I've promised a customer a small camera drone for flying indoors. They run taster sessions in sports halls, own the whole fleet and pay for every repair. What they want is a palm-sized whoop: four guarded propellers, and a forward camera that feeds the 5.8 GHz goggles they already have, at 25 mW. It should be in the 65 mm class, measured between diagonal motor shafts, give or take a millimetre. Think 300 a year, with parts at about 60 euros each.

It has to fit a case pocket 90 mm square and 65 mm deep, antenna included, and weigh under 40 g ready to fly. I want three minutes of flying on a pack and at least one and a half times its own weight in thrust. Pilots cruise leaning 20 to 30 degrees forward, and the camera should look roughly level then. Beginners hit walls all day, so a flat wall has to touch the guard before a propeller, also at that lean. Ordinary bumps at walking pace mustn't throw the battery out. People are rough when they change packs, so the battery's holder has to take a short 20 N push from a fingertip, sideways or down.

They have a drawer full of one-cell packs, 3.7 V and 260 mAh, 30C. The body is 11.2 x 6.2 x 44 mm, then comes a 6 mm long end cap of 12.8 x 7.8 mm with a two-pin plug at 2.0 mm pitch. Use those. Their test jig takes flight boards with the usual 26 mm square hole pattern, so keep that. Settings are changed over an ordinary micro USB cable (plug grip up to 10.6 x 8.5 mm), with the pack out. Staff must be able to swap a motor, propeller or camera at a desk without soldering.

# The design

**What has to fit between four rings**

The fixed things are the 65 mm diagonal, the pack and the board's 26 mm holes. I put the motors on a 46.5 mm square, which is 65.8 mm on the diagonal, so each shaft is 32.9 mm from the centre. A board with those holes comes out 27.4 mm square. Laid square to the craft, its corners, with the lugs round the holes, reach 21 mm along the diagonals, where the rings are. Turned 45 degrees, its flats face the rings at 13.7 mm.

That settles the propeller. I allow 1.2 mm at the tip and a 0.9 mm ring wall. A 35 mm propeller then needs a 39.2 mm ring, which comes within 13.3 mm of the centre and cuts into the board. A bought four-blade 30.6 mm propeller needs a 34.8 mm ring and leaves 1.8 mm. Over the rings the craft is 46.5 + 34.8 = 81.3 mm square.

The pack can go above the board or below it. The craft stands on its motors, 16.8 mm long with their end caps, so the frame's underside is 13.2 mm off the floor anyway. The pack fits in that space: its body lies from 4.5 to 10.7 mm up, over a 1 mm floor. Put on top, the 7.8 mm cap and a 1 mm floor would lift the antenna from about 56 to 65 mm and use up the whole case depth. So it goes below, lengthwise.

**Lift from one small cell**

Brushless motors last longer, but each needs a three-phase driver, which works against a 60 euro parts aim. A brushed motor needs one transistor. I take 7 x 16 mm coreless motors with the propeller straight on the 1 mm shaft. Their brushes wear, so they must be easy to replace.

At 17,000 rpm a volt, a motor gives 60 / (2π x 17,000) = 0.56 mN m an ampere. At 1.6 A that is 0.90 mN m, or about 0.8 at the shaft after friction. I estimate that the propeller takes that at 35,000 rpm, which is 2.9 W. With 45 % of it going into ideal lift over a 30.6 mm disc, each rotor lifts about 15 g, and the four about 59 g. Each motor's lower bronze bush then takes 0.15 N of thrust.

Full throttle on a fresh cell may reach 1.8 A a motor. With 0.5 A for the camera, the total is 7.7 A. The pack allows 30 x 0.26 = 7.8 A, so there is no room for a hungrier motor, and the real current has to be measured. The pack holds 0.96 Wh. At an estimated mean of 14 W and 80 % used, that is 3.3 minutes.

Like hands sit on each diagonal, so the torques cancel in hover.

**A frame that is cheap to break**

At 300 a year, a mould costing several thousand euros would add more than ten euros to each frame of the first year. I print the frame flat on its underside, in PETG. A motor that runs 45 K above a 25 °C hall reaches 70 °C, which softens PLA but not PETG.

The ring wall is two printed beads. It is 9.8 mm high at the outer corners, 6.6 mm beside them and 3.8 mm in the dips toward the neighbouring rings, where a flat wall can't reach. Three spokes, 2.2 x 2 mm, carry each motor collar. Where the inner spoke meets the thin wall, a 3.2 mm high gusset backs it and ties it to a boss under the board.

The collar is drilled to 6.9 mm for the 7.0 mm can, 0.06 to 0.1 mm tight. With PETG at 2,000 MPa, the lighter fit presses with about 4.7 MPa on 63 mm², and friction of 0.2 gives some 59 N when new. A 2.85 g motor at 100 g pulls with 2.8 N, so a good part of the grip may relax. The can goes in from below against a conical lip, so thrust and landings both seat it harder. But PETG creeps at 70 °C: the grip left after hot running has to be measured, and if it is low the collar needs a clip.

Bridges between the rings carry four posts with 2.4 mm pegs. The board's rubber grommets slip over these. Feet clamp down on the peg tops, so the pegs, not the screws, set how far the rubber is squeezed. The pegs' screw holes are blind and stop 0.5 mm above the underside, because a screw point must never reach the battery.

**Holding the pack without a latch**

A battery holder in one piece with the frame would hang below the face it prints on. I make it a separate 32 mm sleeve with 1 mm walls, also PETG, printed on its rear end so that the beads run round its section. Four screws hold it, and two small tenons locate it between the rear rings. A closed hoop stiffens its mouth. Its floor is open below the board's USB socket, so a straight plug goes up through it once the pack is out.

The pack slides in from behind until its proud cap meets the sleeve. That stop also sets the balance: the pack sits slightly behind the centre and the camera ahead of it. A foam pad under the frame is squeezed from 3.8 to 2.5 mm and holds the pack by friction. A bump at 2 m/s stopped in 4 mm is about 50 g, which asks 3.4 N for 7 g of pack and plug. I estimate 4 to 5 N from the foam. A latch would hold more, but it is one more thing for beginners to break.

**Camera, leads and repairs**

The camera is a bought unit with its 25 mW transmitter and cloverleaf antenna. A printed PETG mount tilts it up 25 degrees, the middle of the cruising range. Two silicone rings hold it, so it gives in a crash and comes off without tools. The mount stands on the front and side pegs, and a small printed foot closes the rear one.

Each motor's twisted pair runs under its ring to a keyed plug beneath the board. The camera's plug is on top. The supply leads are soldered to the board, with a bead of flexible adhesive so that they don't bend at the joint.

Assembly starts with the frame, then the foam and the motors. The board goes on with its grommets, then the mount, rear foot and four screws. The motor plugs go in from below, and the sleeve follows. Camera, bands and propellers come next, and the pack last. To change a motor, pull its propeller, unplug it and push the can out downward with the collar supported, since the spokes shouldn't carry that force. Support the collar from above in the same way as the new motor goes in, then back the motor from below while pressing the propeller on.

**Check against the brief**

- 65 mm class: met, 65.8 mm (64 to 66).
- Case pocket: met, 81.3 mm square and about 56 mm high, in 90 and 65.
- Under 40 g: 34 to 36 g by estimate (motors 11.4, pack 6.7, frame about 6, camera 3.8, propellers 1.2, the rest 5 to 7); to be weighed.
- Thrust of 1.5 times the weight: 59 / 36 = 1.6 by estimate at the upper mass; to be tested, also on a half-used pack, whose voltage sags.
- Three minutes: 3.3 by estimate; to be tested.
- Level view at cruise: met, within 5 degrees from 20 to 30.
- Wall touches the guard first: met. The tips are 2.1 mm inside the ring when level and still more than 1 mm at a 30 degree lean.
- Pack stays in at walking pace: to be tested. A pack 0.4 mm thinner leaves about 3.5 N, hardly any margin, and a 100 g crash tail first can throw any pack out. If the thinnest pack slips, the pad must be thicker or a latch added.
- 20 N push: to be tested. I estimate that the frame takes about 30 N briefly but only 16 N held for long; the spokes set that limit. Test it with the motors hot from flying; if the spokes yield, make them thicker.
- The customer's packs, 26 mm holes and USB plug: met, with a mouth of 11.8 x 6.7 mm for the 11.2 x 6.2 mm body, holes on a 26 mm square, and a floor opening of 11.8 x 9.3 mm for the 10.6 x 8.5 mm grip.
- Swaps without soldering: met, provided that spare motors and cameras are stocked with plugs crimped to their leads.
- 60 euros: not costed; the parts list still has to be priced. Brushed motors, printed pieces and the bought camera unit serve it.

Two more weak spots remain. Away from the corner bumpers the blade tips stand above the ring, and nothing covers them, so fingers can reach them. That stays open: each rotor needs a grille, with its mass and lost thrust worked out. And nothing measures a jammed motor's current. The firmware disarms on a crash that the gyroscope senses, but for a jam without one the board needs current sensing.

design.py (build123d, millimetres) builds the pieces and their assembly, and ends with product, the parts list, where each made piece names the folder of its shop programs. Its other words: bodies: what moves as one, the first standing still; joins: how the copies of a body hold; joints: a tree, each at 0 in the pose drawn; holds_by: the pair that keeps a setting, or hand, or load; flexible: thin and springy; stops: copies that meet at the end of a range; cables: drawn only; order: each copy with the way it comes from, and how far; show: about six seconds of the product at work; comes_out: pulls right out; in_place: wound, tied or threaded where it sits; yearly: how many are made in a year; spec: the ratings, loads, sizes and flows of such a product; drives: what moves each axis; balances: it walks, flies, swims or balances; tolerances: datums, sizes and fits that matter, by piece. Part 1 of 2:

FILE: design.py
"""A 65 mm brushed whoop quadcopter with a printed frame. The nose points to -y; left and right are the craft's own."""
import functools
from math import atan2, cos, degrees, hypot, radians, sin, sqrt, tan

from build123d import *


BASE = (Align.CENTER, Align.CENTER, Align.MIN)
HANG = (Align.CENTER, Align.CENTER, Align.MAX)

# Motors: coreless 7 x 16; the craft stands on their end caps
MOTOR_PITCH = 46.5
MOTOR_D = 7
MOTOR_L = 16
MOTOR_EDGE = 0.5
CAP_H = 0.8
SHAFT_D = 1
SHAFT_OUT = 5
NOSE_D, NOSE_H = 2.5, 0.5
CAN_WALL = 0.35
SLEEVE_D, SLEEVE_L = 2.2, 11.5
BUSH_D, BUSH_L = 1.7, 1.2
MAGNET_D, MAGNET_L = 4.9, 10.3
COIL_D, COIL_WALL, COIL_L, COIL_FLOOR = 6, 0.4, 11, 0.6
COMMUTATOR_D, COMMUTATOR_L = 1.7, 2
CAP_DEPTH = 2.8
MOTOR_TOP = MOTOR_L + CAP_H
ARM = MOTOR_PITCH / 2

# Frame: z = 0 is its flat underside
DUCT_D, DUCT_WALL = 34.8, 0.9
DUCT_RIM = [(27, 9.8), (35, 6.6), (73, 6.6), (105, 3.8), (122, 3.8), (146, 6)]  # degrees from the outward diagonal, height
COLLAR_D, COLLAR_H = 9.6, 3.6
COLLAR_BORE, COLLAR_BAND = 6.9, 0.04  # drilled and gauged, 0.06 to 0.1 tight on the can
COLLAR_SEAT = MOTOR_EDGE - (MOTOR_D - COLLAR_BORE) / 2
SPOKES, SPOKE_W, SPOKE_H = 3, 2.2, 2
SPOKE_ROOT_R, SPOKE_END_R = 2, 0.8
HOLE_SQUARE = 26
POST_R = HOLE_SQUARE / sqrt(2)
POST_D, POST_H = 3, 3.4
BRIDGE_W = 2
PEG_D, PEG_H, PEG_EDGE = 2.4, 3.4, 0.2  # the board's grommets and the mount's feet slip over them
PILOT_D, PILOT_DEPTH = 0.95, 6.3  # blind, so that no screw can reach the battery
BAR_AT, BAR_BOW, BAR_W, BAR_H = 23.8, 0.8, 1, 2.2
SPINE_W, SPINE_H = 2.6, 2.2
BRACE_W, BRACE_H, PLATE_T = 1.6, 2, 1
BOSS_X, BOSS_Y, BOSS_H = 9, 8, 3.2  # for the cradle's screws
BOSSES = [(x * BOSS_X, y * BOSS_Y) for y in (-1, 1) for x in (-1, 1)]
LEAD_IN = 0.3
FRAME_Z = MOTOR_TOP - COLLAR_H

# Propellers, bought: z = 0 is the hub's lower rim
PROP_D, BLADES = 30.6, 4
HUB_D, HUB_H, DOME_H, HUB_WALL = 6.7, 6.3, 1.4, 0.8
HUB_DRAFT = 0.6
CORE_D, CORE_RECESS = 2.5, 0.3
BORE_D, GRIP_D, GRIP_RIBS = 1.05, 0.9, 3  # the shaft crushes three flat ribs in the bore
BLADE_T, BLADE_LAND = 0.35, 0.15
BLADE_CAMBER, BLADE_ROOT_R = 0.05, 0.2
TRAILING_Y = -1.2
BLADE = [(2, 2, 4.9, 0.9), (3.5, 3.3, 5.4, 0.9), (5.5, 4, 5.4, 0.9), (9, 3.6, 4.7, 1.1), (12.5, 2.9, 3.9, 1.4), (15.5, 2.2, 3.2, 1.7)]  # x, leading y, leading z, trailing z
PROP_GAP = 0.8
PROP_Z = MOTOR_TOP + PROP_GAP
ROTORS = {"front right": (-1, -1, 1, 3), "front left": (1, -1, -1, 19), "rear left": (1, 1, 1, -3), "rear right": (-1, 1, -1, -14)}  # side in x, side in y, hand (1: anticlockwise), blade angle

# Battery and its cradle
CELL_W, CELL_T = 11.2, 6.2
CELL_L, CELL_CAP_L = 44, 6
CELL_CAP_WALL = 0.8  # the cap stands proud of the pouch all round
CELL_FRONT = -21.7
PH_PITCH, PH_W, PH_H, PH_L = 2, 4.7, 3, 4.5  # two-pin PH 2.0 battery plug
SHROUD_WALL, SHROUD_L = 0.6, 6
PH_PIN_D, PH_PIN_IN, PH_CONTACT_W = 0.64, 3.5, 1.3
CRADLE_WALL, CRADLE_PLAY = 1, 0.3
HOOP_L, HOOP_PLAY = 4, 0.5
EAR_D, EAR_T, EAR_SCREW_L = 3.4, 1.8, 5
TENON_W, TENON_H, TENON_PLAY = 1.5, 1.4, 0.2
NOTCH_L, NOTCH_H = 5.8, 2.5  # for the supply leads
FOAM_W, FOAM_L, FOAM_T, FOAM_FITTED = 10, 15, 3.8, 2.5
FOAM_REAR, FOAM_BEVEL_L, FOAM_NOSE = 4.5, 4.5, 1.8
CRADLE_DEPTH = CELL_T + FOAM_FITTED
CRADLE_REAR = CELL_FRONT + CELL_L
CELL_Z = FRAME_Z - FOAM_FITTED - CELL_T / 2
CELL_REAR = CELL_FRONT + CELL_L + CELL_CAP_L

# Flight board: the 26 mm whoop pattern, one corner forward
BOARD_W, BOARD_T = 27.4, 0.8
LUG_D, LUG_BLEND, LUG_HOLE = 5.2, 1, 3.2
GROMMET_D, GROMMET_BELOW, GROMMET_ABOVE = 4.2, 0.8, 1.2
GROMMET_SQUEEZE = 0.15
BOARD_Z = FRAME_Z + POST_H + GROMMET_BELOW
BOARD_TOP = BOARD_Z + BOARD_T
POSTS = [(0, -POST_R), (POST_R, 0), (-POST_R, 0), (0, POST_R)]
SCREW_D, SCREW_L = 1.2, 7
PIN_PITCH, PIN_D, PIN_HOLE, PIN_L = 1.25, 0.35, 0.5, 1.5  # with the next three lines: Molex PicoBlade 53047 and 51021
SOCKET_W, SOCKET_T, SOCKET_H, SOCKET_OFFSET = 4.25, 3.2, 4.2, 0.45
PLUG_W, PLUG_H, PLUG_L, PLUG_IN = 3.2, 2.2, 3.95, 2.9
PLUG_GRIP = 0.04  # friction lock
MOTOR_SOCKET_X, MOTOR_SOCKET_Y = 12.3, 3.4
USB_Y, USB_H = 9.55, 4.9  # upright micro-B socket under the board, mouth down
USB_GRIP_T, USB_PLAY = 8.5, 0.4  # the grip of a USB micro-B plug is 10.6 x 8.5 at most
CAMERA_SOCKET = (5.6, 4.7)
SUPPLY_X, SUPPLY_Y, SUPPLY_HOLE = 3.9, 13.3, 1.15
AERIAL_AT, AERIAL_D, AERIAL_HOLE = (-4.4, -12.4), 0.4, 0.6
AERIAL_CURL = [(-1.6, 0.2, 1.6), (-4.2, 0.6, 0.9), (-4.3, -0.8, -0.3), (-2.6, -1.9, -0.5), (-0.5, -1.6, -1.1)]  # from its hole; with its tail 31 mm, a quarter wave at 2.4 GHz
AERIAL_TAIL = [(0.1, -0.9, -2.8), (-1.2, -0.8, -4.7), (-4.2, -1.2, -6.8), (-14.6, -1.6, -12)]  # out into free air under the duct

# Camera: y runs back along the lens axis from the bezel's front
CAMERA_TILT = 25
LENS_AT = (0, -14.6, 32.2)
BEZEL_D, BEZEL_L, GLASS_D = 9.8, 2.6, 3.8
BARREL_D = 7  # M7 lens thread
LIGHT_D, SENSOR_W, SENSOR_H, SENSOR_T = 3, 4.6, 4, 0.7
HOLDER_D, HOLDER_W, HOLDER_AT, HOLDER_SQUARE_AT = 8, 9.4, 4.2, 7.4
CAMERA_W, CAMERA_UP, CAMERA_DOWN, CAMERA_T = 14.5, 6.4, 5.9, 0.8
CAMERA_Y, TRANSMITTER_Y = 10.2, 12.8
SHIELD_W, SHIELD_H, SHIELD_T = 8.4, 9, 1.4
TAB_W, TAB_TOP, TAB_INSET = 5.6, 11.8, 0.4
STEM_X = (TAB_W - CAMERA_W) / 2 + TAB_INSET
STEM_Y = TRANSMITTER_Y + CAMERA_T / 2
STEM_D, STEM_TOP = 2.4, 17.9
FERRULE_H, BRAID_D, BRAID_H = 1.3, 2.2, 1.2
FEED_D, FEED_H, FEED_TIP_D = 1.3, 4.4, 2.2
LINK_D, LINK_FEET, LINK_TIP = 1.1, (3.4, 6.7), (4.4, 17.4)
BAND_D = 2
BAND_WAY = [(0, 6.3, 4.9), (3.2, 6.4, 4.3), (6.2, 7.6, 3.3), (8.2, 10.4, 3), (8.2, 14, 3), (5.8, 18.8, 3), (0, 19.1, 3)]

# Cloverleaf antenna for 5.8 GHz, fitted and tuned by the camera's maker
LOBES, LOBE_R, LOBE_CROWN, LOBE_SWEEP, LOBE_LEAN, LOBE_CLOCK = 3, 13.6, 12.4, 96, 52, 22
LOBE_W, LOBE_T, LOBE_CORNER = 0.9, 0.3, 1.1
LOBE_STUB, LOBE_BEND_R = 2.5, 0.5
LOBE_LAP = 0.5  # each leg's end lies so deep in solder

# Camera mount: z = 0 is the underside of its feet
MOUNT_Z = BOARD_TOP + GROMMET_ABOVE
FOOT_D, FOOT_T, FOOT_HOLE, FOOT_BLEND = 4.4, 1.6, 1.4, 3
FOOT_RECESS_D = PEG_D + 0.3
FOOT_RECESS_H = FRAME_Z + POST_H + PEG_H - MOUNT_Z
LEG_W, LEG_ROOT = 3, (4.5, -10)
SEAT_W, SEAT_FRONT = 10.8, 6.7
AIR_GAP, VENT_D = 1, 4.5  # behind the transmitter's hot shield
CHEEK = SHIELD_T + AIR_GAP
BACK_Y = TRANSMITTER_Y + CAMERA_T + CHEEK
BACK_T, BACK_TOP, CHEEK_PLAY = 2.2, 4.9, 0.2
LIP, LIP_H = 0.5, 1.2  # keeps the upper band on the back plate

# Leads
MOTOR_LEAD_D, CAMERA_LEAD_D, SUPPLY_LEAD_D = 0.7, 0.7, 1.3
GROOVE_ANGLE = 50
MOTOR_LEAD_RISE = [(1.5, 0.44), (3.3, 0.44), (5.5, 1.4), (6.4, 3.8)]  # from the motor's axis along its groove, height
FRONT_LEAD_WAY = [(18.9, 18.6, 7), (17.8, 17.9, 9.6), (14.8, 16.8, 11.2), (11.3, 16.4, 11.7), (8.2, 16.2, 12), (6.1, 15.3, 13.4), (6, 13.2, 14.9), (7.7, 11.5, 14.1), (9.2, 11.4, 11.2), (11.2, 9.2, 8.4), (12, 5.6, 8.2)]
REAR_LEAD_WAY = [(18.3, 17.6, 6.6), (16.2, 14.4, 7.6), (13.6, 9.6, 7.3), (12.2, 5.4, 8.3)]
TWIST_SPAN, TWIST_PITCH = (0.2, 0.55), 10
SUPPLY_LOOP_R, SUPPLY_LOOP_LEAN = 4.2, 33
BEAD_D, BEAD_H, BEAD_HOLE = 3, 1, 1.5
SUPPLY_LEAD_WAY = [(8.2, 27, 12), (8.4, 21, 11.6), (7.3, 16.9, 11.8), (4.9, 14.3, 13.7)]
CAMERA_LEAD_AT, CAMERA_LEAD_WAY = (6.2, 5.3), [(6.5, 3.9, 29), (6.1, 5.4, 26)]

CAMERA = Pos(LENS_AT) * Rot(-CAMERA_TILT, 0, 0)
LOBE_PLACES = [Pos(STEM_X, STEM_Y, STEM_TOP) * Rot(0, 0, LOBE_CLOCK + k * 360 / LOBES) * Rot(LOBE_LEAN, 0, 0) for k in range(LOBES)]
CAMERA_SOCKET_AT = Pos(*CAMERA_SOCKET, BOARD_TOP)
PLUG_SEAT = Pos(0, SOCKET_OFFSET, SOCKET_H - PLUG_IN)


def curve(*points, start, end):
    return Spline(*points, tangents=(start, end), tangent_scalars=(1, 1))


def polar(r, angle):
    return r * cos(radians(angle)), r * sin(radians(angle))


@functools.cache
def duct():
    """One guard ring with its spokes and motor collar; the bumper faces +x +y."""
    rim = DUCT_RIM + [(360 - angle, high) for angle, high in reversed(DUCT_RIM)]
    top = DUCT_RIM[0][1]
    with BuildPart() as ring:
        with BuildSketch():
            Circle(DUCT_D / 2)
            Circle(DUCT_D / 2 - DUCT_WALL, mode=Mode.SUBTRACT)
        extrude(amount=top)
        for angle, high in rim:
            with BuildSketch(Plane.XZ.rotated((0, 0, 45 + angle))):
                with Locations((DUCT_D / 4, high)):
                    Rectangle(DUCT_D / 2, top, align=Align.MIN)
        loft(ruled=True, mode=Mode.SUBTRACT)
        with BuildSketch() as spokes:
            Circle(DUCT_D / 2)
            Circle(DUCT_D / 2 - DUCT_WALL, mode=Mode.SUBTRACT)
            Circle(COLLAR_D / 2)
            with PolarLocations(0, SPOKES):
                Rectangle((DUCT_D - DUCT_WALL) / 2, SPOKE_W, align=(Align.MIN, Align.CENTER))
            fillet(spokes.vertices().sort_by_distance((0, 0, 0))[2 * SPOKES:4 * SPOKES], SPOKE_END_R)
            fillet(spokes.vertices().sort_by_distance((0, 0, 0))[:2 * SPOKES], SPOKE_ROOT_R)
        extrude(amount=SPOKE_H)
        Cylinder(COLLAR_D / 2, COLLAR_H, align=BASE)
        with BuildSketch(Plane.XZ):  # the can goes in from below and stops on the cone
            r = COLLAR_BORE / 2
            Polygon((0, 0), (r + LEAD_IN, 0), (r, LEAD_IN), (r, COLLAR_H - COLLAR_SEAT), (r - COLLAR_SEAT, COLLAR_H), (0, COLLAR_H), align=None)
        revolve(axis=Axis.Z, mode=Mode.SUBTRACT)
    return ring.part


def frame_web(shape, high):
    """A flat member of the frame, ended inside the walls of the ducts that it joins."""
    with BuildPart() as web:
        with BuildSketch():
            add(shape)
            with GridLocations(MOTOR_PITCH, MOTOR_PITCH, 2, 2):
                Circle((DUCT_D - DUCT_WALL) / 2, mode=Mode.SUBTRACT)
        extrude(amount=high)
    return web.part


def make_frame():
    half_gap, slant = ARM - DUCT_D / 2, degrees(atan2(BOSS_Y, BOSS_X))
    with BuildSketch() as bridges:
        with PolarLocations(POST_R, 4):
            Rectangle(BRIDGE_W, ARM)
    with BuildSketch(mode=Mode.PRIVATE) as bar:
        with BuildLine():
            ThreePointArc((BAR_AT, -half_gap - DUCT_WALL), (BAR_AT - BAR_BOW, 0), (BAR_AT, half_gap + DUCT_WALL))
        trace(line_width=BAR_W)
    with BuildSketch() as bars:
        with PolarLocations(0, 4):
            add(bar.sketch)
    with BuildSketch() as braces:  # from duct to duct under the board; they carry the cradle
        for side in (1, -1):
            Rectangle(2 * POST_R, BRACE_W, rotation=side * slant)
    with BuildSketch() as gussets:  # each backs the duct's thin wall where the inner spoke ends, and ties it to a boss
        Polygon((BOSS_X, BOSS_Y), (POST_R, BOSS_Y), polar(POST_R, slant), align=None)
        offset(amount=BRACE_W / 2)
        mirror(about=Plane.YZ)
        mirror(about=Plane.XZ)
    with BuildPart() as frame:
        with Locations((ARM, ARM)):
            add(duct())
        mirror(about=Plane.YZ)
        mirror(about=Plane.XZ)
        add(frame_web(bridges.sketch, POST_H))
        add(frame_web(bars.sketch, BAR_H))
        add(frame_web(braces.sketch, BRACE_H))
        add(frame_web(gussets.sketch, BOSS_H))
        with Locations((0, FOAM_REAR)):  # the foam's plate; with the spine it lets the board go on one way round only
            Box(FOAM_W, FOAM_L, PLATE_T, align=(Align.CENTER, Align.MAX, Align.MIN))
        Box(SPINE_W, POST_R, SPINE_H, align=(Align.CENTER, Align.MAX, Align.MIN))
        with Locations(*BOSSES):
            Cylinder(POST_D / 2, BOSS_H, align=BASE)
            Hole(PILOT_D / 2)
        with Locations(*POSTS):
            Cylinder(POST_D / 2, POST_H, align=BASE)
            Cylinder(PEG_D / 2, POST_H + PEG_H, align=BASE)
        chamfer([e for e in frame.edges().filter_by(GeomType.CIRCLE) if abs(e.center().Z - POST_H - PEG_H) < 0.01], PEG_EDGE)
        with Locations(*[(x, y, POST_H + PEG_H) for x, y in POSTS]):
            Hole(PILOT_D / 2, PILOT_DEPTH)
    return frame.part


def make_cradle():
    """A sleeve screwed under the frame; the battery's cap stops on its rear end. z = 0 is the frame's underside."""
    inner, floor = CELL_W / 2 + CRADLE_PLAY, -CRADLE_DEPTH
    outer, hoop = inner + CRADLE_WALL, CRADLE_REAR - HOOP_L
    rear_end = Plane.XZ.offset(-CRADLE_REAR)
    with BuildPart() as cradle:
        with BuildSketch(rear_end) as section:
            Polygon((0, floor - CRADLE_WALL), (outer, floor - CRADLE_WALL), (outer, 0), (inner, 0), (inner, floor), (0, floor), align=None)
            mirror(about=Plane.YZ)
            fillet(section.vertices().group_by(Axis.Y)[0], 1.5 * CRADLE_WALL)
            fillet(section.vertices().filter_by_position(Axis.Y, floor - 0.1, floor + 0.1), CRADLE_WALL / 2)
        extrude(amount=CRADLE_REAR + BOSS_Y + EAR_D / 2)
        with BuildSketch(rear_end):  # the roof closes the mouth to a hoop
            Rectangle(2 * inner, FOAM_FITTED - HOOP_PLAY, align=(Align.CENTER, Align.MAX))
        extrude(amount=HOOP_L)
        chamfer(cradle.faces().sort_by(Axis.Y)[-1].inner_wires()[0].edges(), LEAD_IN)
        with BuildSketch(rear_end) as tenons:  # they stand between the rear ducts, behind the bridge
            with GridLocations(2 * (inner - TENON_PLAY) - TENON_W, 0, 2, 1):
                Rectangle(TENON_W, TENON_H, align=(Align.CENTER, Align.MIN))
            chamfer(tenons.vertices().group_by(Axis.Y)[-1], LEAD_IN)
        extrude(amount=CRADLE_REAR - POST_R - BRIDGE_W / 2 - TENON_PLAY)
        with BuildSketch():  # ears, which slope at 45 degrees to the rear
            r, reach = EAR_D / 2, BOSS_X - outer
            for y in (-BOSS_Y, BOSS_Y):
                with Locations((BOSS_X, y)):
                    Circle(r)
                    Polygon((0, -r), polar(r, 45), (-reach, reach + r * sqrt(2)), (-reach, -r), align=None)
                    Circle(FOOT_HOLE / 2, mode=Mode.SUBTRACT)
            mirror(about=Plane.YZ)
        extrude(amount=-EAR_T)
        with BuildSketch(Plane.YZ):  # the supply leads cross the walls here
            with Locations((hoop, 0)):
                Polygon((0, 0), (-NOTCH_L, 0), (NOTCH_H - NOTCH_L, -NOTCH_H), (0, -NOTCH_H), align=None)
        extrude(amount=outer, both=True, mode=Mode.SUBTRACT)
        with BuildSketch(Plane.XY.offset(floor - CRADLE_WALL)):  # with the battery out, a straight USB plug passes up through the floor
            half = USB_GRIP_T / 2 + USB_PLAY
            with Locations((0, USB_Y)):
                Polygon((inner, half), (-inner, half), (-inner, -half), (-inner / 2, -half - inner / 2), (inner / 2, -half - inner / 2), (inner, -half), align=None)
        extrude(amount=2 * CRADLE_WALL, mode=Mode.SUBTRACT)
    return cradle.part


def make_foam_pad():
    """Presses the battery down on the cradle's floor; its rear end is bevelled, so that the battery's nose slides under it. It lies on its side."""
    with BuildPart() as pad:
        with BuildSketch():
            Polygon((0, 0), (0, FOAM_NOSE), (-FOAM_BEVEL_L, FOAM_T), (-FOAM_L, FOAM_T), (-FOAM_L, 0), align=None)
        extrude(amount=FOAM_W)
    return pad.part


def camber_line(row):
    """Trailing edge, crown and leading edge of the blade's middle at one station, as (y, z)."""
    _, lead_y, lead_z, trail_z = row
    trail, lead = Vector(TRAILING_Y, trail_z), Vector(lead_y, lead_z)
    return trail, (trail + lead) / 2 + (lead - trail).rotate(Axis.Z, 90) * BLADE_CAMBER, lead


@functools.cache
def blade():
    with BuildPart() as one:
        for row in BLADE:
            trail, crown, lead = camber_line(row)
            steep = (lead - trail).length / (lead.X - trail.X)
            land, thick = Vector(0, BLADE_LAND * steep / 2), Vector(0, BLADE_T * steep / 2)
            with BuildSketch(Plane.YZ.offset(row[0])):
                with BuildLine():
                    ThreePointArc(trail + land, crown + thick, lead + land)
                    Line(lead + land, lead - land)
                    ThreePointArc(lead - land, crown - thick, trail - land)
                    Line(trail - land, trail + land)
                make_face()
        loft()
        Cylinder(PROP_D / 2, 3 * HUB_H, mode=Mode.INTERSECT)
    return one.part


@functools.cache
def hub_hollow():
    """The room under the dome and the shaft's bore."""
    lean = HUB_H * tan(radians(HUB_DRAFT))
    wall, boss, bore, deep = HUB_D / 2 - HUB_WALL, CORE_D / 2, BORE_D / 2, SHAFT_OUT - PROP_GAP
    with BuildPart() as hollow:
        with BuildSketch(Plane.XZ) as section:
            Polygon((0, 0), (wall, 0), (wall - lean, HUB_H - 0.2), (boss + lean, HUB_H + 0.4), (boss, CORE_RECESS), (bore + LEAD_IN, CORE_RECESS),
                    (GRIP_D / 2, CORE_RECESS + LEAD_IN), (0, CORE_RECESS + LEAD_IN), align=None)
            fillet(section.vertices().sort_by(Axis.Y)[-2:], 0.3)
        revolve(axis=Axis.Z)
        with BuildSketch():
            Circle(bore)
            RegularPolygon(GRIP_D / 2, GRIP_RIBS, major_radius=False, mode=Mode.INTERSECT)
        extrude(amount=deep)
    return hollow.part


@functools.cache
def propeller_skin():
    shoulder = HUB_D / 2 - HUB_H * tan(radians(HUB_DRAFT))
    with BuildPart() as skin:
        with BuildSketch(Plane.XZ):
            with BuildLine():
                Polyline((0, HUB_H + DOME_H), (0, 0), (HUB_D / 2, 0), (shoulder, HUB_H))
                TangentArc((0, HUB_H + DOME_H), (shoulder, HUB_H), tangent=(1, 0))
            make_face()
        revolve(axis=Axis.Z)
        with PolarLocations(0, BLADES):
            add(blade())
        on_hub = [e for e in skin.edges() if all(abs(hypot((e @ t).X, (e @ t).Y) - HUB_D / 2) < 0.1 for t in (0, 0.5, 1))]
        fillet([e for e in on_hub if e.geom_type not in (GeomType.CIRCLE, GeomType.LINE)], BLADE_ROOT_R)
    return skin.part


def make_propeller_ccw():
    with BuildPart() as propeller:
        add(propeller_skin())
        add(hub_hollow(), mode=Mode.SUBTRACT)
    return propeller.part


def make_propeller_cw():
    with BuildPart() as propeller:
        add(make_propeller_ccw())
        mirror(about=Plane.XZ, mode=Mode.REPLACE)
    return propeller.part


def board_outline():
    with BuildSketch() as outline:
        Rectangle(BOARD_W, BOARD_W, rotation=45)
        with Locations(*POSTS):
            Circle(LUG_D / 2)
        fillet([v for v in outline.vertices() if min(abs(v.X), abs(v.Y)) > 1 and hypot(v.X, v.Y) < POST_R], LUG_BLEND)
    return outline.sketch


def make_flight_board():
    with BuildPart() as board:
        extrude(board_outline(), amount=BOARD_T)
        with Locations(*POSTS):
            Hole(LUG_HOLE / 2)
        with Locations(*[Pos(0, 0, -BOARD_Z) * socket_at(name) for name in ROTORS], Pos(CAMERA_SOCKET)):
            with GridLocations(PIN_PITCH, 0, 2, 1):
                Hole(PIN_HOLE / 2)
        with Locations((SUPPLY_X, SUPPLY_Y), (-SUPPLY_X, SUPPLY_Y)):
            Hole(SUPPLY_HOLE / 2)
        with Locations(AERIAL_AT):
            Hole(AERIAL_HOLE / 2)
    return board.part


@functools.cache
def foot_hole():
    """The recess that sits on a peg, with the screw's hole above it."""
    r, hole = FOOT_RECESS_D / 2, FOOT_HOLE / 2
    with BuildPart() as room:
        with BuildSketch(Plane.XZ):
            Polygon((0, 0), (r + PEG_EDGE, 0), (r, PEG_EDGE), (r, FOOT_RECESS_H), (hole, FOOT_RECESS_H), (hole, FOOT_T), (0, FOOT_T), align=None)
        revolve(axis=Axis.Z)
    return room.part


def make_camera_mount():
    lens = Pos(0, 0, -MOUNT_Z) * CAMERA
    under = -3 * CAMERA_DOWN
    with BuildPart() as seat:
        with BuildSketch(Plane(lens * Plane.YZ.location)):
            Polygon((SEAT_FRONT, under), (BACK_Y + BACK_T, under), (BACK_Y + BACK_T, BACK_TOP - LIP_H), (BACK_Y + BACK_T + LIP, BACK_TOP),
                    (BACK_Y - CHEEK, BACK_TOP), (BACK_Y - CHEEK, -CAMERA_DOWN), (SEAT_FRONT, -CAMERA_DOWN), align=None)
        extrude(amount=SEAT_W / 2, both=True)
        with Locations(lens * Pos(0, BACK_Y, -CAMERA_DOWN)):  # the transmitter's board bears on two cheeks, and its shield lies free between them
            Box(SHIELD_W + 2 * CHEEK_PLAY, 2 * CHEEK, 3 * CAMERA_DOWN, align=(Align.CENTER, Align.MAX, Align.MIN), mode=Mode.SUBTRACT)
        with Locations(lens * Pos(0, BACK_Y, 0) * Rot(90, 0, 0)):
            Hole(VENT_D / 2)
        split(bisect_by=Plane.XY.offset(FOOT_T))
    sole = Compound(seat.faces().group_by(Axis.Z)[0]).bounding_box()
    with BuildPart() as mount:
        with BuildSketch() as feet:
            with Locations((0, sole.center().Y)):
                Rectangle(SEAT_W, sole.size.Y)
            neck = sole.min.Y + POST_R
            with Locations(POSTS[0]):
                Circle(FOOT_D / 2)
                Rectangle(FOOT_D, neck, align=(Align.CENTER, Align.MIN))
            fillet([v for v in feet.vertices() if abs(v.Y - sole.min.Y) < 0.01 and abs(v.X) < FOOT_D], FOOT_BLEND)
            for side in (1, -1):
                root, toe = Vector(side * LEG_ROOT[0], LEG_ROOT[1]), Vector(side * POST_R, 0)
                with Locations((root + toe) / 2):
                    SlotCenterToCenter((toe - root).length, LEG_W, rotation=degrees(atan2(toe.Y - root.Y, toe.X - root.X)))
                with Locations(toe):
                    Circle(FOOT_D / 2)
        extrude(amount=FOOT_T)
        add(seat.part)
        with Locations(*POSTS[:3]):
            add(foot_hole(), mode=Mode.SUBTRACT)
    return mount.part


def make_rear_foot():
    """Stands in for the mount's foot on the fourth post, and keeps the board's lug captive."""
    with BuildPart() as foot:
        Cylinder(FOOT_D / 2, FOOT_T, align=BASE)
        add(foot_hole(), mode=Mode.SUBTRACT)
    return foot.part


# Bought: the motor, with its front face at z = 0
def make_motor_can():
    r = MOTOR_D / 2
    with BuildPart() as can:
        Cylinder(r, MOTOR_L, align=HANG)
        chamfer(can.edges().filter_by(GeomType.CIRCLE).sort_by(Axis.Z)[-1], MOTOR_EDGE)
        with Locations((0, 0, -2 * CAN_WALL)):
            Cylinder(r - CAN_WALL, MOTOR_L, align=HANG, mode=Mode.SUBTRACT)
        Cylinder(SLEEVE_D / 2, SLEEVE_L, align=HANG)
        Cylinder(NOSE_D / 2, NOSE_H, align=BASE)
        Hole(BUSH_D / 2)
    return can.part


def make_motor_bush():
    with BuildPart() as bush:
        Cylinder(BUSH_D / 2, BUSH_L, align=BASE)
        Hole(SHAFT_D / 2 + 0.02)
    return bush.part


def make_motor_magnet():
    with BuildPart() as magnet:
        with Locations((0, 0, -SLEEVE_L)):
            Cylinder(MAGNET_D / 2, MAGNET_L, align=BASE)
        Hole(SLEEVE_D / 2)
    return magnet.part


def make_motor_winding():
    floor = -SLEEVE_L - 0.5
    with BuildPart() as winding:
        with Locations((0, 0, floor - COIL_FLOOR)):
            Cylinder(COIL_D / 2, COIL_L, align=BASE)
            Cylinder(COMMUTATOR_D / 2, COMMUTATOR_L, align=HANG)
        with Locations((0, 0, floor)):
            Cylinder(COIL_D / 2 - COIL_WALL, COIL_L, align=BASE, mode=Mode.SUBTRACT)
            Cylinder(BUSH_D / 2, 0.45, align=BASE)  # thrust collar under the lower bush
        Hole(SHAFT_D / 2)
    return winding.part


def make_motor_shaft():
    with BuildPart() as shaft:
        with Locations((0, 0, SHAFT_OUT)):
            Cylinder(SHAFT_D / 2, SHAFT_OUT + MOTOR_L - 1.05, align=HANG)
        chamfer(shaft.edges().filter_by(GeomType.CIRCLE), 0.1)
    return shaft.part


def make_motor_end_cap_ccw():
    """Its brushes trail on a commutator that turns anticlockwise."""
    with BuildPart() as cap:
        with Locations((0, 0, -MOTOR_L)):
            Cylinder(MOTOR_D / 2 - CAN_WALL, CAP_DEPTH, align=BASE)
            Cylinder(MOTOR_D / 2 - 0.1, CAP_H, align=HANG)
            Box(MOTOR_D, 2.6 * MOTOR_LEAD_D, CAP_H, align=HANG, mode=Mode.SUBTRACT)  # the leads lie in this groove
        with Locations((0, 0, 1 - MOTOR_L)):
            Cylinder(MAGNET_D / 2, CAP_DEPTH, align=BASE, mode=Mode.SUBTRACT)
        with Locations((0, 0, 2 - MOTOR_L)):
            with PolarLocations(COMMUTATOR_D / 2 + 0.07, 2):  # brushes
                with Locations((0, -1, 0)):
                    Box(0.1, 3, 0.7)
    return cap.part


def make_motor_end_cap_cw():
    with BuildPart() as cap:
        add(make_motor_end_cap_ccw())
        mirror(about=Plane.XZ, mode=Mode.REPLACE)
    return cap.part


# Bought: the camera with its transmitter
def make_camera_lens():
    r, glass = BEZEL_D / 2, GLASS_D / 2
    with BuildPart() as lens:
        with BuildSketch():
            Polygon((LIGHT_D / 2, 1.2), (glass, 1.2), (glass, 0.8), (glass + 0.7, 0.8), (glass + 0.7, 0.55), (r - 0.9, 0.25), (r - 0.9, 0), (r - 0.4, 0), (r, 0.4), (r, BEZEL_L - 0.4),
                    (r - 0.4, BEZEL_L), (BARREL_D / 2, BEZEL_L), (BARREL_D / 2, HOLDER_SQUARE_AT), (LIGHT_D / 2, HOLDER_SQUARE_AT), align=None)
        revolve(axis=Axis.Y)
    return lens.part


def make_lens_glass():
    with BuildPart() as glass:
        with BuildSketch():
            with BuildLine():
                Polyline((0, 0.3), (0, 1.2), (GLASS_D / 2, 1.2), (GLASS_D / 2, 0.8))
                TangentArc((0, 0.3), (GLASS_D / 2, 0.8), tangent=(1, 0))
            make_face()
        revolve(axis=Axis.Y)
    return glass.part


def camera_plate():
    with BuildSketch() as plate:
        with Locations((0, (CAMERA_UP - CAMERA_DOWN) / 2)):
            Rectangle(CAMERA_W, CAMERA_UP + CAMERA_DOWN)
    return plate.sketch


def make_camera_board():
    face = Plane.XZ.offset(-CAMERA_Y)
    with BuildPart() as board:
        with BuildSketch(face):
            add(camera_plate())
        extrude(amount=-CAMERA_T)
        with BuildSketch(face):
            RectangleRounded(HOLDER_W, HOLDER_W, 1.5)
            Circle(BARREL_D / 2 - 0.3, mode=Mode.SUBTRACT)
        extrude(amount=CAMERA_Y - HOLDER_SQUARE_AT)
        with BuildSketch(Plane.XZ.offset(-HOLDER_SQUARE_AT)):
            Circle(HOLDER_D / 2)
            Circle(BARREL_D / 2, mode=Mode.SUBTRACT)
        extrude(amount=HOLDER_SQUARE_AT - HOLDER_AT)
        with BuildSketch(face):  # chip parts round the holder
            with Locations((1.5, CAMERA_UP - 0.8)):
                with GridLocations(1, 0, 4, 1):
                    Rectangle(0.5, 1)
            with GridLocations(CAMERA_W - 2.2, 1, 2, 3):
                Rectangle(1, 0.5)
            with Locations((-5.8, CAMERA_UP - 1), (5.6, CAMERA_UP - 1)):
                Rectangle(1.8, 1.2)
        extrude(amount=0.5)
        with BuildSketch(face.offset(-CAMERA_T)):  # headers to the transmitter
            with GridLocations(CAMERA_W - 2, 0, 2, 1):
                Rectangle(1.3, 5)
        extrude(amount=CAMERA_Y + CAMERA_T - TRANSMITTER_Y)
    return board.part


def make_image_sensor():
    """On the camera board, inside the lens holder."""
    with BuildPart() as sensor:
        with BuildSketch(Plane.XZ.offset(-CAMERA_Y)):
            Rectangle(SENSOR_W, SENSOR_H)
        extrude(amount=SENSOR_T)
    return sensor.part


def make_transmitter_board():
    back = Plane.XZ.offset(-TRANSMITTER_Y - CAMERA_T)
    with BuildPart() as board:
        with BuildSketch(back):
            add(camera_plate())
            with Locations((STEM_X, 0)):
                Rectangle(TAB_W, TAB_TOP, align=(Align.CENTER, Align.MIN))
        extrude(amount=CAMERA_T)
        with BuildSketch(back):
            Rectangle(SHIELD_W, SHIELD_H)
        extrude(amount=-SHIELD_T)
        with BuildSketch(back.offset(CAMERA_T)):  # the antenna's matching parts, between the ferrule's prongs
            with Locations((STEM_X, CAMERA_UP + 1.2), (STEM_X, TAB_TOP - 1.6)):
                Rectangle(1.6, 0.6)
        extrude(amount=0.4)
        with Locations((sum(LINK_FEET) / 2, STEM_Y, CAMERA_UP)):  # channel button
            Box(1.2, CAMERA_T, 1, align=BASE)
    return board.part


@functools.cache
def make_antenna_lobe():
    """In the plane of its bow: the lower leg lies along x, square to the stem, and the upper leg bends out of the plane to the feed."""
    corner = Vector(polar(LOBE_R, LOBE_SWEEP))
    rise, tip = polar(FEED_H, LOBE_LEAN)
    reach = Vector(0, tip) - corner
    heading, run = reach.normalized(), reach.length - LOBE_STUB
    start, angle = corner + heading * LOBE_STUB, degrees(atan2(rise, run))
    length = hypot(run, rise) - radians(angle) * (LOBE_BEND_R + LOBE_T / 2) - FEED_TIP_D / 2 + LOBE_LAP
    with BuildPart() as lobe:
        with BuildSketch():
            with BuildLine() as way:
                ThreePointArc((LOBE_R, 0), polar(LOBE_CROWN, LOBE_SWEEP / 2), corner)
                Line(corner, start)
                fillet(way.vertices().sort_by_distance(corner)[0], LOBE_CORNER)
            trace(line_width=LOBE_W)
        extrude(amount=LOBE_T / 2, both=True)
        with BuildSketch(Plane(start, x_dir=heading, z_dir=heading.cross(Vector(0, 0, 1)))):
            with BuildLine():
                bend = JernArc((0, 0), (1, 0), LOBE_BEND_R + LOBE_T / 2, angle)
                PolarLine(bend @ 1, length, angle)
            trace(line_width=LOBE_T)
        extrude(amount=LOBE_W / 2, both=True)
        foot = BRAID_D / 2 - LOBE_LAP
        with Locations(Pos(foot, 0, 0) * Rot(-LOBE_LEAN, 0, 0)):
            Box(LOBE_R + LOBE_W * 0.6 - foot, LOBE_W, LOBE_T, align=(Align.MIN, Align.CENTER, Align.CENTER))
    return lobe.part


def make_antenna_foot():
    """The stem's ferrule, whose two prongs are soldered to the transmitter's tab."""
    with BuildPart() as foot:
        with BuildSketch(Plane.XZ.offset(-TRANSMITTER_Y)):
            with Locations((STEM_X, TAB_TOP)):
                with GridLocations(TAB_W - 1.6, 0, 2, 1):
                    Rectangle(1.6, 4.6, align=(Align.CENTER, Align.MAX))
                Rectangle(TAB_W, 1, align=(Align.CENTER, Align.MAX))
        extrude(amount=0.4)
        with Locations((STEM_X, STEM_Y, TAB_TOP)):
            Cylinder(STEM_D / 2 - 0.1, FERRULE_H, align=BASE)
    return foot.part


def make_antenna_stem():
    with BuildPart() as stem:
        with Locations((STEM_X, STEM_Y, TAB_TOP + FERRULE_H)):
            Cylinder(STEM_D / 2, STEM_TOP - BRAID_H / 2 - TAB_TOP - FERRULE_H, align=BASE)
    return stem.part


def make_antenna_braid():
    """The stem's bared braid, filled with solder round the lobes' lower legs."""
    with BuildPart() as braid:
        with Locations((STEM_X, STEM_Y, STEM_TOP)):
            Cylinder(BRAID_D / 2, BRAID_H)
        chamfer(braid.edges().filter_by(GeomType.CIRCLE).sort_by(Axis.Z)[-1], LEAD_IN)
        with Locations(*LOBE_PLACES):
            add(make_antenna_lobe(), mode=Mode.SUBTRACT)
    return braid.part


def make_antenna_feed():
    """The stem's core, with a bead of solder round the lobes' upper legs."""
    with BuildPart() as feed:
        with Locations((STEM_X, STEM_Y, STEM_TOP + FEED_H)):
            Cylinder(FEED_D / 2, FEED_H - BRAID_H / 2, align=HANG)
            Sphere(FEED_TIP_D / 2)
        with Locations(*LOBE_PLACES):
            add(make_antenna_lobe(), mode=Mode.SUBTRACT)
    return feed.part


def make_video_link():
    """Video out and video in, twisted together at their tips."""
    with BuildPart() as link:
        for foot, side in zip(LINK_FEET, (-1, 1)):
            with BuildLine() as way:
                Spline((foot, STEM_Y, CAMERA_UP), (LINK_TIP[0] + side * 0.55 * LINK_D, STEM_Y, LINK_TIP[1]), tangents=((0, 0, 1), (-side / 8, 0, 1)), tangent_scalars=(0.5, 1))
            with BuildSketch(Plane(way.line @ 0, z_dir=way.line % 0)) as lead:
                Circle(LINK_D / 2)
            sweep(lead.sketch, way.line)
        with Locations((LINK_TIP[0], STEM_Y, LINK_TIP[1] - 0.3)):
            Box(LINK_D, LINK_D / 2, 1.2, align=BASE)
    return link.part


# Bought: small parts
def make_band():
    with BuildPart() as band:
        with BuildLine() as way:
            Spline(*BAND_WAY, tangents=((1, 0, 0), (-1, 0, 0)), tangent_scalars=(1, 1))
        with BuildSketch(Plane(way.line @ 0, z_dir=(1, 0, 0))):
            Circle(BAND_D / 2)
        sweep()
        mirror(about=Plane.YZ)
    return band.part


def make_grommet():
    """At its free height; z = 0 is the board's underside."""
    with BuildPart() as grommet:
        Cylinder(GROMMET_D / 2, GROMMET_BELOW * (1 + GROMMET_SQUEEZE), align=HANG)
        with Locations((0, 0, BOARD_T)):
            Cylinder(GROMMET_D / 2, GROMMET_ABOVE * (1 + GROMMET_SQUEEZE), align=BASE)
        rims = grommet.edges().filter_by(GeomType.CIRCLE).sort_by(Axis.Z)
        fillet([rims[0], rims[-1]], 0.4)
        Cylinder(LUG_HOLE / 2, BOARD_T, align=BASE)
        Hole(PEG_D / 2)
    return grommet.part


def pan_screw(length):
    with BuildPart() as one:
        Cylinder(1.15, 1, align=BASE)
        fillet(one.edges().filter_by(GeomType.CIRCLE).sort_by(Axis.Z)[-1], 0.42)
        with Locations((0, 0, 1)):
            with PolarLocations(0, 2, angular_range=180):
                Box(1.3, 0.3, 1.1, mode=Mode.SUBTRACT)
        Cylinder(SCREW_D / 2, length - 0.96, align=HANG)
        with Locations((0, 0, -length)):
            Cone(0.1, SCREW_D / 2, 0.96, align=BASE)
    return one.part


def make_screw():
    return pan_screw(SCREW_L)


def make_cradle_screw():
    return pan_screw(EAR_SCREW_L)


def make_plug():
    """Its nose lies at z = 0, and its leads leave toward +z."""
    with BuildPart() as plug:
        Box(PLUG_W, PLUG_H, PLUG_L, align=BASE)
        chamfer(plug.edges().group_by(Axis.Z)[0], LEAD_IN)
        with Locations((0, PLUG_H / 2, 0.6)):  # key
            Box(0.8, 0.8, PLUG_L - 0.6, align=BASE)
        with Locations((0, 0, PLUG_L)):
            Box(SOCKET_W, SOCKET_T, 0.6, align=HANG)
    return plug.part


def plug_room():
    with BuildPart() as room:
        Box(PLUG_W - PLUG_GRIP, PLUG_H - PLUG_GRIP, PLUG_L, align=BASE)
        with Locations((0, PLUG_H / 2, 0)):
            Box(0.9, PLUG_H, PLUG_L, align=BASE)
    return room.part


def make_socket():
    """It stands on z = 0 with its mouth up; pin 1 lies toward -x."""
    with BuildPart() as socket:
        with Locations((0, SOCKET_OFFSET, 0)):
            Box(SOCKET_W, SOCKET_T, SOCKET_H, align=BASE)
        with Locations(PLUG_SEAT):
            add(plug_room(), mode=Mode.SUBTRACT)
        with GridLocations(PIN_PITCH, 0, 2, 1):
            Cylinder(PIN_D / 2, PIN_L, align=HANG)
    return socket.part


def make_receiver_antenna():
    """z = 0 is the board's underside."""
    with BuildPart() as wire:
        with BuildLine():
            foot = Line((0, 0, -0.2), (0, 0, BOARD_T))
            curve(foot @ 1, *AERIAL_CURL, *AERIAL_TAIL, start=(0, 0, 1), end=(Vector(AERIAL_TAIL[-1]) - AERIAL_TAIL[-2]).normalized())
        with BuildSketch(Plane.XY.offset(-0.2)):
            Circle(AERIAL_D / 2)
        sweep()
    return wire.part


def make_battery():
    """Its front end lies at y = 0."""
    with BuildPart() as cell:
        with BuildSketch(Plane.XZ):
            RectangleRounded(CELL_W, CELL_T, 1)
        extrude(amount=-CELL_L)
        fillet(cell.faces().sort_by(Axis.Y)[0].edges(), 0.6)
    return cell.part


def ph_section(grip=0, play=0):
    with BuildSketch() as section:
        Rectangle(PH_W - grip, PH_H - grip)
        with Locations((0, PH_H / 2)):  # key
            Rectangle(1 + play, 0.6 + play)
    return section.sketch


def make_battery_cap():
    """The pack's rear end with its plug, whose root lies at y = 0."""
    with BuildPart() as cap:
        with BuildSketch(Plane.XZ):
            RectangleRounded(CELL_W + 2 * CELL_CAP_WALL, CELL_T + 2 * CELL_CAP_WALL, 0.8)
        extrude(amount=CELL_CAP_L)
        with BuildSketch(Plane.XZ):
            add(ph_section())
        extrude(amount=-PH_L)
        with GridLocations(PH_PITCH, 0, 2, 1):
            Box(PH_CONTACT_W, 2 * CELL_CAP_L, PH_CONTACT_W, mode=Mode.SUBTRACT)
    return cap.part


def make_battery_terminal():
    """One pole, from the cell's tab to the plug's nose."""
    with BuildPart() as terminal:
        with BuildSketch(Plane.XZ.offset(-PH_L)):
            Rectangle(PH_CONTACT_W, PH_CONTACT_W)
        extrude(amount=PH_L + CELL_CAP_L)
        with Locations(Plane.ZX.offset(PH_L)):
            Hole(PH_PIN_D / 2, PH_L)
    return terminal.part


def make_battery_socket():
    """The end of the board's supply lead, with its mouth at y = 0."""
    with BuildPart() as socket:
        with BuildSketch(Plane.XZ):
            Rectangle(PH_W + 2 * SHROUD_WALL, PH_H + 2.5 * SHROUD_WALL)
        extrude(amount=-SHROUD_L)
        with BuildSketch(Plane.XZ):
            add(ph_section(PLUG_GRIP, 0.1))
        extrude(amount=-PH_L, mode=Mode.SUBTRACT)
        with BuildSketch(Plane.XZ):
            with GridLocations(PH_PITCH, 0, 2, 1):
                Circle((PH_PIN_D - PLUG_GRIP) / 2)
        extrude(amount=-SHROUD_L, mode=Mode.SUBTRACT)
    return socket.part


def make_supply_pin():
    """A pin of the socket; the lead is soldered to its tail."""
    with BuildPart() as pin:
        with BuildSketch(Plane.XZ.offset(-SHROUD_L)):
            Circle(PH_PIN_D / 2)
        extrude(amount=SHROUD_L - PH_L + PH_PIN_IN)
        chamfer(pin.faces().sort_by(Axis.Y)[0].edges(), 0.15)
    return pin.part


def make_lead_bead():
    """Flexible adhesive round a supply lead, so that it doesn't bend at its solder; z = 0 is the board's underside."""
    with BuildPart() as bead:
        Cone(BEAD_HOLE / 2 + 0.3, BEAD_D / 2, BEAD_H, align=HANG)
        Hole(BEAD_HOLE / 2)
    return bead.part


def motor_at(name):
    x, y, _, _ = ROTORS[name]
    return Pos(x * ARM, y * ARM, MOTOR_TOP) * Rot(0, 0, x * y * GROOVE_ANGLE)


def motors_at(hand):
    return [motor_at(name) for name, (_, _, own, _) in ROTORS.items() if own == hand]


def propellers_at(hand):
    return [Pos(x * ARM, y * ARM, PROP_Z) * Rot(0, 0, angle) for x, y, own, angle in ROTORS.values() if own == hand]


def socket_at(name):
    x, y, _, _ = ROTORS[name]
    return Pos(x * MOTOR_SOCKET_X, y * MOTOR_SOCKET_Y, BOARD_Z) * Rot(0, 0, degrees(atan2(x, y))) * Rot(0, 180, 0)


def cable(d, colour, way, count, start_on="frame"):
    spots = [k / count for k in range(count + 1)]
    return {"d": d, "finish": f"{colour} plastic", "through": [["frame" if t else start_on, [round(v, 2) for v in way @ t], [round(v, 3) for v in way % t]] for t in spots]}


def motor_leads(name):
    """A twisted pair from the end cap's groove, under the duct's wall, to its plug."""
    x, y, hand, _ = ROTORS[name]
    groove = Vector(polar(-1, GROOVE_ANGLE))
    rise = [Vector(ARM, ARM, z) + groove * r for r, z in MOTOR_LEAD_RISE]
    plug = (socket_at("rear left") * PLUG_SEAT * Pos(0, 0, PLUG_L)).position
    middle = curve(*rise, *(REAR_LEAD_WAY if y > 0 else FRONT_LEAD_WAY), plug, start=groove, end=(0, 0, 1))
    steps = 48
    across = [groove.cross(Vector(0, 0, 1))]
    for k in range(1, steps + 1):
        along = middle % (k / steps)
        across.append((across[-1] - along * across[-1].dot(along)).normalized())
    turns = round((TWIST_SPAN[1] - TWIST_SPAN[0]) * middle.length / TWIST_PITCH)
    twist = 360 * turns + (135 - degrees(atan2(across[-1].Y, across[-1].X))) % 180 - 90
    leads = []
    for side in (1, -1):
        points = []
        for k, out in enumerate(across):
            t = k / steps
            done = min(max((t - TWIST_SPAN[0]) / (TWIST_SPAN[1] - TWIST_SPAN[0]), 0), 1)
            apart = 0.54 * MOTOR_LEAD_D + (PIN_PITCH / 2 - 0.54 * MOTOR_LEAD_D) * t ** 8
            p = middle @ t + out.rotate(Axis((0, 0, 0), middle % t), twist * done) * side * apart
            points.append((x * p.X, y * p.Y, p.Z))
        leads.append(points)
    leads.sort(key=lambda points: socket_at(name).x_axis.direction.dot(Vector(points[-1])))  # plus first, on pin 1
    return [cable(MOTOR_LEAD_D, colour, Spline(*points), 30) for points, colour in zip(leads, ("white", "black") if hand > 0 else ("red", "blue"))]


def supply_lead(side, colour):
    x, y = PH_PITCH / 2, CELL_REAR + SHROUD_L
    out, up = polar(1, SUPPLY_LOOP_LEAN)
    loop = [(x + (SUPPLY_LOOP_R - u) * out, y + v, CELL_Z + (SUPPLY_LOOP_R - u) * up) for u, v in (polar(SUPPLY_LOOP_R, angle) for angle in range(0, 181, 45))]
    points = [(side * u, v, w) for u, v, w in (*loop, *SUPPLY_LEAD_WAY, (SUPPLY_X, SUPPLY_Y, BOARD_Z))]
    return cable(SUPPLY_LEAD_D, colour, curve(*points, start=(0, 1, 0), end=(0, 0, 1)), 14, "battery")


def camera_lead(side, colour):
    start = CAMERA * Pos(CAMERA_LEAD_AT[0], TRANSMITTER_Y + CAMERA_T, CAMERA_LEAD_AT[1])
    plug = CAMERA_SOCKET_AT * PLUG_SEAT * Pos(0, 0, PLUG_L)
    points = [Vector(p) + Vector(side * PIN_PITCH / 2, 0) for p in (start.position, *CAMERA_LEAD_WAY, plug.position)]
    return cable(CAMERA_LEAD_D, colour, curve(*points, start=start.y_axis.direction, end=(0, 0, -1)), 4)

if __name__ == "__main__":
    ccw_motors, cw_motors = motors_at(1), motors_at(-1)
    sockets = [socket_at(name) for name in ROTORS]
    can, bush, magnet, winding, shaft = make_motor_can(), make_motor_bush(), make_motor_magnet(), make_motor_winding(), make_motor_shaft()
    ccw_cap, cw_cap, bushes = make_motor_end_cap_ccw(), make_motor_end_cap_cw(), [Pos(0, 0, NOSE_H - BUSH_L), Pos(0, 0, -SLEEVE_L)]
    ccw, cw, lobe, band = make_propeller_ccw(), make_propeller_cw(), make_antenna_lobe(), make_band()
    grommet, screw, cradle_screw, socket, plug = make_grommet(), make_screw(), make_cradle_screw(), make_socket(), make_plug()
    terminal, pin, bead = make_battery_terminal(), make_supply_pin(), make_lead_bead()
    poles = [Pos(side * PH_PITCH / 2, CELL_REAR, CELL_Z) for side in (1, -1)]
    assembly = Compound(children=[
        Pos(0, 0, FRAME_Z) * make_frame(),  # Frame-1
        Pos(0, 0, FRAME_Z) * make_cradle(),  # Battery cradle-1
        *[Pos(x, y, FRAME_Z - EAR_T) * Rot(180, 0, 0) * cradle_screw for x, y in BOSSES],  # Cradle screw
        Pos(FOAM_W / 2, FOAM_REAR, FRAME_Z) * Rot(0, 0, 90) * Rot(-90, 0, 0) * make_foam_pad(),  # Foam pad-1
        *[place * can for place in ccw_motors],  # Motor can CCW
        *[place * at * bush for place in ccw_motors for at in bushes],  # Motor bush CCW
        *[place * magnet for place in ccw_motors],  # Motor magnet CCW
        *[place * winding for place in ccw_motors],  # Motor winding CCW
        *[place * shaft for place in ccw_motors],  # Motor shaft CCW
        *[place * ccw_cap for place in ccw_motors],  # Motor end cap CCW
        *[place * can for place in cw_motors],  # Motor can CW
        *[place * at * bush for place in cw_motors for at in bushes],  # Motor bush CW
        *[place * magnet for place in cw_motors],  # Motor magnet CW
        *[place * winding for place in cw_motors],  # Motor winding CW
        *[place * shaft for place in cw_motors],  # Motor shaft CW
        *[place * cw_cap for place in cw_motors],  # Motor end cap CW
        *[place * ccw for place in propellers_at(1)],  # Propeller CCW
        *[place * cw for place in propellers_at(-1)],  # Propeller CW
        Pos(0, 0, BOARD_Z) * make_flight_board(),  # Flight board-1
        *[Pos(x, y, BOARD_Z) * grommet for x, y in POSTS],  # Grommet
        *[place * socket for place in sockets],  # Motor socket
        CAMERA_SOCKET_AT * socket,  # Camera socket-1
        *[place * PLUG_SEAT * plug for place in sockets + [CAMERA_SOCKET_AT]],  # Plug
        Pos(*AERIAL_AT, BOARD_Z) * make_receiver_antenna(),  # Receiver antenna-1
        *[Pos(side * SUPPLY_X, SUPPLY_Y, BOARD_Z) * bead for side in (1, -1)],  # Lead bead
        Pos(0, 0, MOUNT_Z) * make_camera_mount(),  # Camera mount-1
        Pos(*POSTS[3], MOUNT_Z) * make_rear_foot(),  # Rear foot-1
        *[Pos(x, y, MOUNT_Z + FOOT_T) * screw for x, y in POSTS],  # Screw
        CAMERA * make_camera_lens(),  # Camera lens-1
        CAMERA * make_lens_glass(),  # Lens glass-1
        CAMERA * make_camera_board(),  # Camera board-1
        CAMERA * make_image_sensor(),  # Image sensor-1
        CAMERA * make_transmitter_board(),  # Transmitter board-1
        CAMERA * make_antenna_foot(),  # Antenna foot-1
        CAMERA * make_antenna_stem(),  # Antenna stem-1
        CAMERA * make_antenna_braid(),  # Antenna braid-1
        CAMERA * make_antenna_feed(),  # Antenna feed-1
        CAMERA * make_video_link(),  # Video link-1
        *[CAMERA * place * lobe for place in LOBE_PLACES],  # Antenna lobe
        *[CAMERA * Rot(0, turn, 0) * band for turn in (0, 180)],  # Band
        Pos(0, CELL_FRONT, CELL_Z) * make_battery(),  # Battery-1
        Pos(0, CELL_REAR, CELL_Z) * make_battery_cap(),  # Battery cap-1
        Pos(0, CELL_REAR, CELL_Z) * make_battery_socket(),  # Battery socket-1
        *[place * terminal for place in poles],  # Battery terminal
        *[place * pin for place in poles],  # Supply pin
    ])

MOTORS = {hand: f"coreless motor 7 x 16, {hand} with {leads} leads, shaft 1, 3.7 V, 17000 KV, 1.6 A" for hand, leads in (("CCW", "white and black"), ("CW", "red and blue"))}
MOTOR_PARTS = {"can": ("steel, nickel plated", "nickel", 1.05), "bush": ("sintered bronze", "bronze", 0.01), "magnet": ("neodymium", "nickel", 1.15),
               "winding": ("copper", "copper", 0.42), "shaft": ("stainless steel", "steel", 0.12), "end cap": ("PA6", "black plastic", 0.09)}
CAMERA_UNIT = "FPV camera 600 TVL with 5.8 GHz 25 mW video transmitter and cloverleaf antenna, 5 V 0.3 A"
SOCKET = {"bought": "Molex PicoBlade 53047-0210 socket, 2 pins, 1.25 mm, upright", "material": "PA6, tinned brass pins", "finish": "white plastic", "grams": 0.06}
PACK = "lithium polymer stick battery 1S 3.7 V 0.26 Ah 30C with 2.0 mm plug"
LEAD = "PH 2.0 socket with 2 solid pins on a 22 AWG pigtail, 9 A peak"
PACK_PARTS = ["Battery-1", "Battery cap-1", "Battery terminal-1", "Battery terminal-2"]
LEAD_PARTS = ["Battery socket-1", "Supply pin-1", "Supply pin-2"]
RPM = 35000
HANDS = {"front right": "CCW-1", "front left": "CW-1", "rear left": "CCW-2", "rear right": "CW-2"}
MOTOR_COPIES = [[f"Motor {part} {hand}-{n}" for part in MOTOR_PARTS if part != "bush"] + [f"Motor bush {hand}-{2 * n - k}" for k in (1, 0)] for hand in MOTORS for n in (1, 2)]
CAMERA_PARTS = ["Camera board-1", "Image sensor-1", "Camera lens-1", "Lens glass-1", "Transmitter board-1", "Video link-1",
                "Antenna foot-1", "Antenna stem-1", "Antenna braid-1", "Antenna feed-1", *(f"Antenna lobe-{k + 1}" for k in range(LOBES))]
NUMBERED = list(enumerate(ROTORS, 1))

product = {
    "name": "Micro whoop quadcopter drone",
    "yearly": 300,
    "balances": True,
    "pieces": {
        "Frame": {"folder": "frame", "material": "PETG", "finish": "black plastic"},
        "Battery cradle": {"folder": "battery_cradle", "material": "PETG", "finish": "black plastic"},
        "Foam pad": {"folder": "foam_pad", "material": "foam", "finish": "dark grey foam"},
        "Camera mount": {"folder": "camera_mount", "material": "PETG", "finish": "black plastic"},
        "Rear foot": {"folder": "rear_foot", "material": "PETG", "finish": "black plastic"},
        "Flight board": {"folder": "flight_board", "material": "FR4", "finish": "black plastic"},
        **{f"Propeller {hand}": {"bought": f"whoop propeller 31 mm, 4 blades, {hand}, for a 1 mm shaft", "material": "PA6", "finish": "black plastic", "grams": 0.3} for hand in MOTORS},
        **{f"Motor {part} {hand}": {"bought": motor, "material": material, "finish": finish, "grams": grams}
           for hand, motor in MOTORS.items() for part, (material, finish, grams) in MOTOR_PARTS.items()},
        "Camera lens": {"bought": CAMERA_UNIT, "material": "PC", "finish": "black plastic", "grams": 0.9},
        "Lens glass": {"bought": CAMERA_UNIT, "material": "glass", "finish": "clear", "grams": 0.02},
        "Camera board": {"bought": CAMERA_UNIT, "material": "FR4", "finish": "black plastic", "grams": 1.1},
        "Image sensor": {"bought": CAMERA_UNIT, "material": "silicon under glass", "finish": "dark blue plastic", "grams": 0.03},
        "Transmitter board": {"bought": CAMERA_UNIT, "material": "FR4", "finish": "black plastic", "grams": 1.1},
        "Antenna foot": {"bought": CAMERA_UNIT, "material": "brass, tinned", "finish": "tin", "grams": 0.1},
        "Antenna stem": {"bought": CAMERA_UNIT, "material": "copper coaxial line, sleeved", "finish": "black plastic", "grams": 0.1},
        "Antenna braid": {"bought": CAMERA_UNIT, "material": "copper, tinned", "finish": "tin", "grams": 0.03},
        "Antenna lobe": {"bought": CAMERA_UNIT, "material": "brass", "finish": "brass", "grams": 0.1},
        "Antenna feed": {"bought": CAMERA_UNIT, "material": "copper, tinned", "finish": "tin", "grams": 0.06},
        "Video link": {"bought": CAMERA_UNIT, "material": "copper wire in silicone", "finish": "#f0602a plastic", "grams": 0.06},
        "Band": {"bought": "silicone elastic ring 10 x 2, stretched by a third", "material": "silicone", "finish": "#d5e2f0 plastic", "grams": 0.14},
        "Grommet": {"bought": "rubber damping grommet, bore 2.4, for a 3.2 mm hole in a 0.8 mm board", "material": "rubber", "finish": "black rubber", "grams": 0.03},
        "Lead bead": {"bought": "flexible adhesive from the tube", "material": "rubber", "finish": "black rubber", "grams": 0.01},
        "Screw": {"bought": f"TAPPING {SCREW_D}x{SCREW_L}"},
        "Cradle screw": {"bought": f"TAPPING {SCREW_D}x{EAR_SCREW_L}"},
        "Motor socket": SOCKET,
        "Camera socket": SOCKET,
        "Plug": {"bought": "Molex PicoBlade 51021-0200 plug, 2 pins, 1.25 mm", "material": "PA6", "finish": "white plastic", "grams": 0.04},
        "Receiver antenna": {"bought": "enamelled copper wire 0.4 x 32, 2.4 GHz antenna", "material": "copper", "finish": "#7a1f28 paint", "grams": 0.03, "flexible": True},
        "Battery": {"bought": PACK, "material": "foil pouch, lithium polymer", "finish": "#f2c21e plastic", "grams": 6.1},
        "Battery cap": {"bought": PACK, "material": "ABS", "finish": "black plastic", "grams": 0.45},
        "Battery terminal": {"bought": PACK, "material": "brass, tinned", "finish": "tin", "grams": 0.08},
        "Battery socket": {"bought": LEAD, "material": "PA6", "finish": "white plastic", "grams": 0.15},
        "Supply pin": {"bought": LEAD, "material": "brass, tinned", "finish": "tin", "grams": 0.013},
    },
    "bodies": {"frame": ["Frame-1"], "battery": PACK_PARTS + LEAD_PARTS, **{f"{name} rotor": [f"Motor shaft {hand}", f"Motor winding {hand}", f"Propeller {hand}"] for name, hand in HANDS.items()}},
    "joints": [
        *[{"name": name, "type": "hinge", "on": "frame", "moves": f"{name} rotor", "at": [x * ARM, y * ARM, MOTOR_TOP], "axis": [0, 0, 1]} for name, (x, y, _, _) in ROTORS.items()],
        # The pack is pushed in from the rear until its cap meets the cradle, where the craft balances; the foam's friction keeps it from sliding back
        {"name": "battery", "type": "slide", "on": "frame", "moves": "battery", "at": [0, 0, CELL_Z], "axis": [0, 1, 0], "range": [0, CELL_L], "comes_out": True, "holds_by": ["Foam pad-1", "Battery-1"]},
    ],
    "stops": [{"joint": "battery", "at": 0, "between": ["Battery cap-1", "Battery cradle-1"]}],
    # A full cell gives 38,000 rpm at 1.8 A for a short time; the craft hovers at 26,000 rpm. Each rotor is driven one way only.
    "drives": [{"joint": name, "by": [f"Motor can {hand}", f"Motor shaft {hand}"], "rated": 0.0006, "peak": 0.0008, "speed": RPM * 6} for name, hand in HANDS.items()],
    "tolerances": {"Frame": {"features": [{"at": [x * ARM + COLLAR_BORE / 2, y * ARM, COLLAR_H / 2], "size": [0, COLLAR_BAND]} for x, y, _, _ in ROTORS.values()]}},
    "joins": [
        ["Foam pad-1", "Frame-1", "glue"],
        *[[f"Motor can {hand}", "Frame-1", "press"] for hand in HANDS.values()],
        *[[f"Propeller {hand}", f"Motor shaft {hand}", "press"] for hand in HANDS.values()],
        *[[f"Motor socket-{n}", "Flight board-1", "solder"] for n, _ in NUMBERED],
        # The plugs are held by their friction locks and pull out by hand
        *[[f"Plug-{n}", f"Motor socket-{n}", "press"] for n, _ in NUMBERED],
        ["Camera socket-1", "Flight board-1", "solder"],
        ["Plug-5", "Camera socket-1", "press"],
        ["Receiver antenna-1", "Flight board-1", "solder"],
        *[[f"Lead bead-{n}", "Flight board-1", "glue"] for n in (1, 2)],
        # The bands are closed rings that hold by their stretch, with no knot
        *[[f"Band-{n}", held, "tie"] for n in (1, 2) for held in ("Camera board-1", "Camera mount-1")],
        # Pack and pigtail are sold ready made: the cap is taped on, and the terminals sit on the cell's tabs
        ["Battery cap-1", "Battery-1", "glue"],
        *[[f"Battery terminal-{n}", "Battery-1", "solder"] for n in (1, 2)],
        *[[f"Supply pin-{n}", "Battery socket-1", "press"] for n in (1, 2)],
        ["Battery socket-1", "Battery cap-1", "press"],
    ],
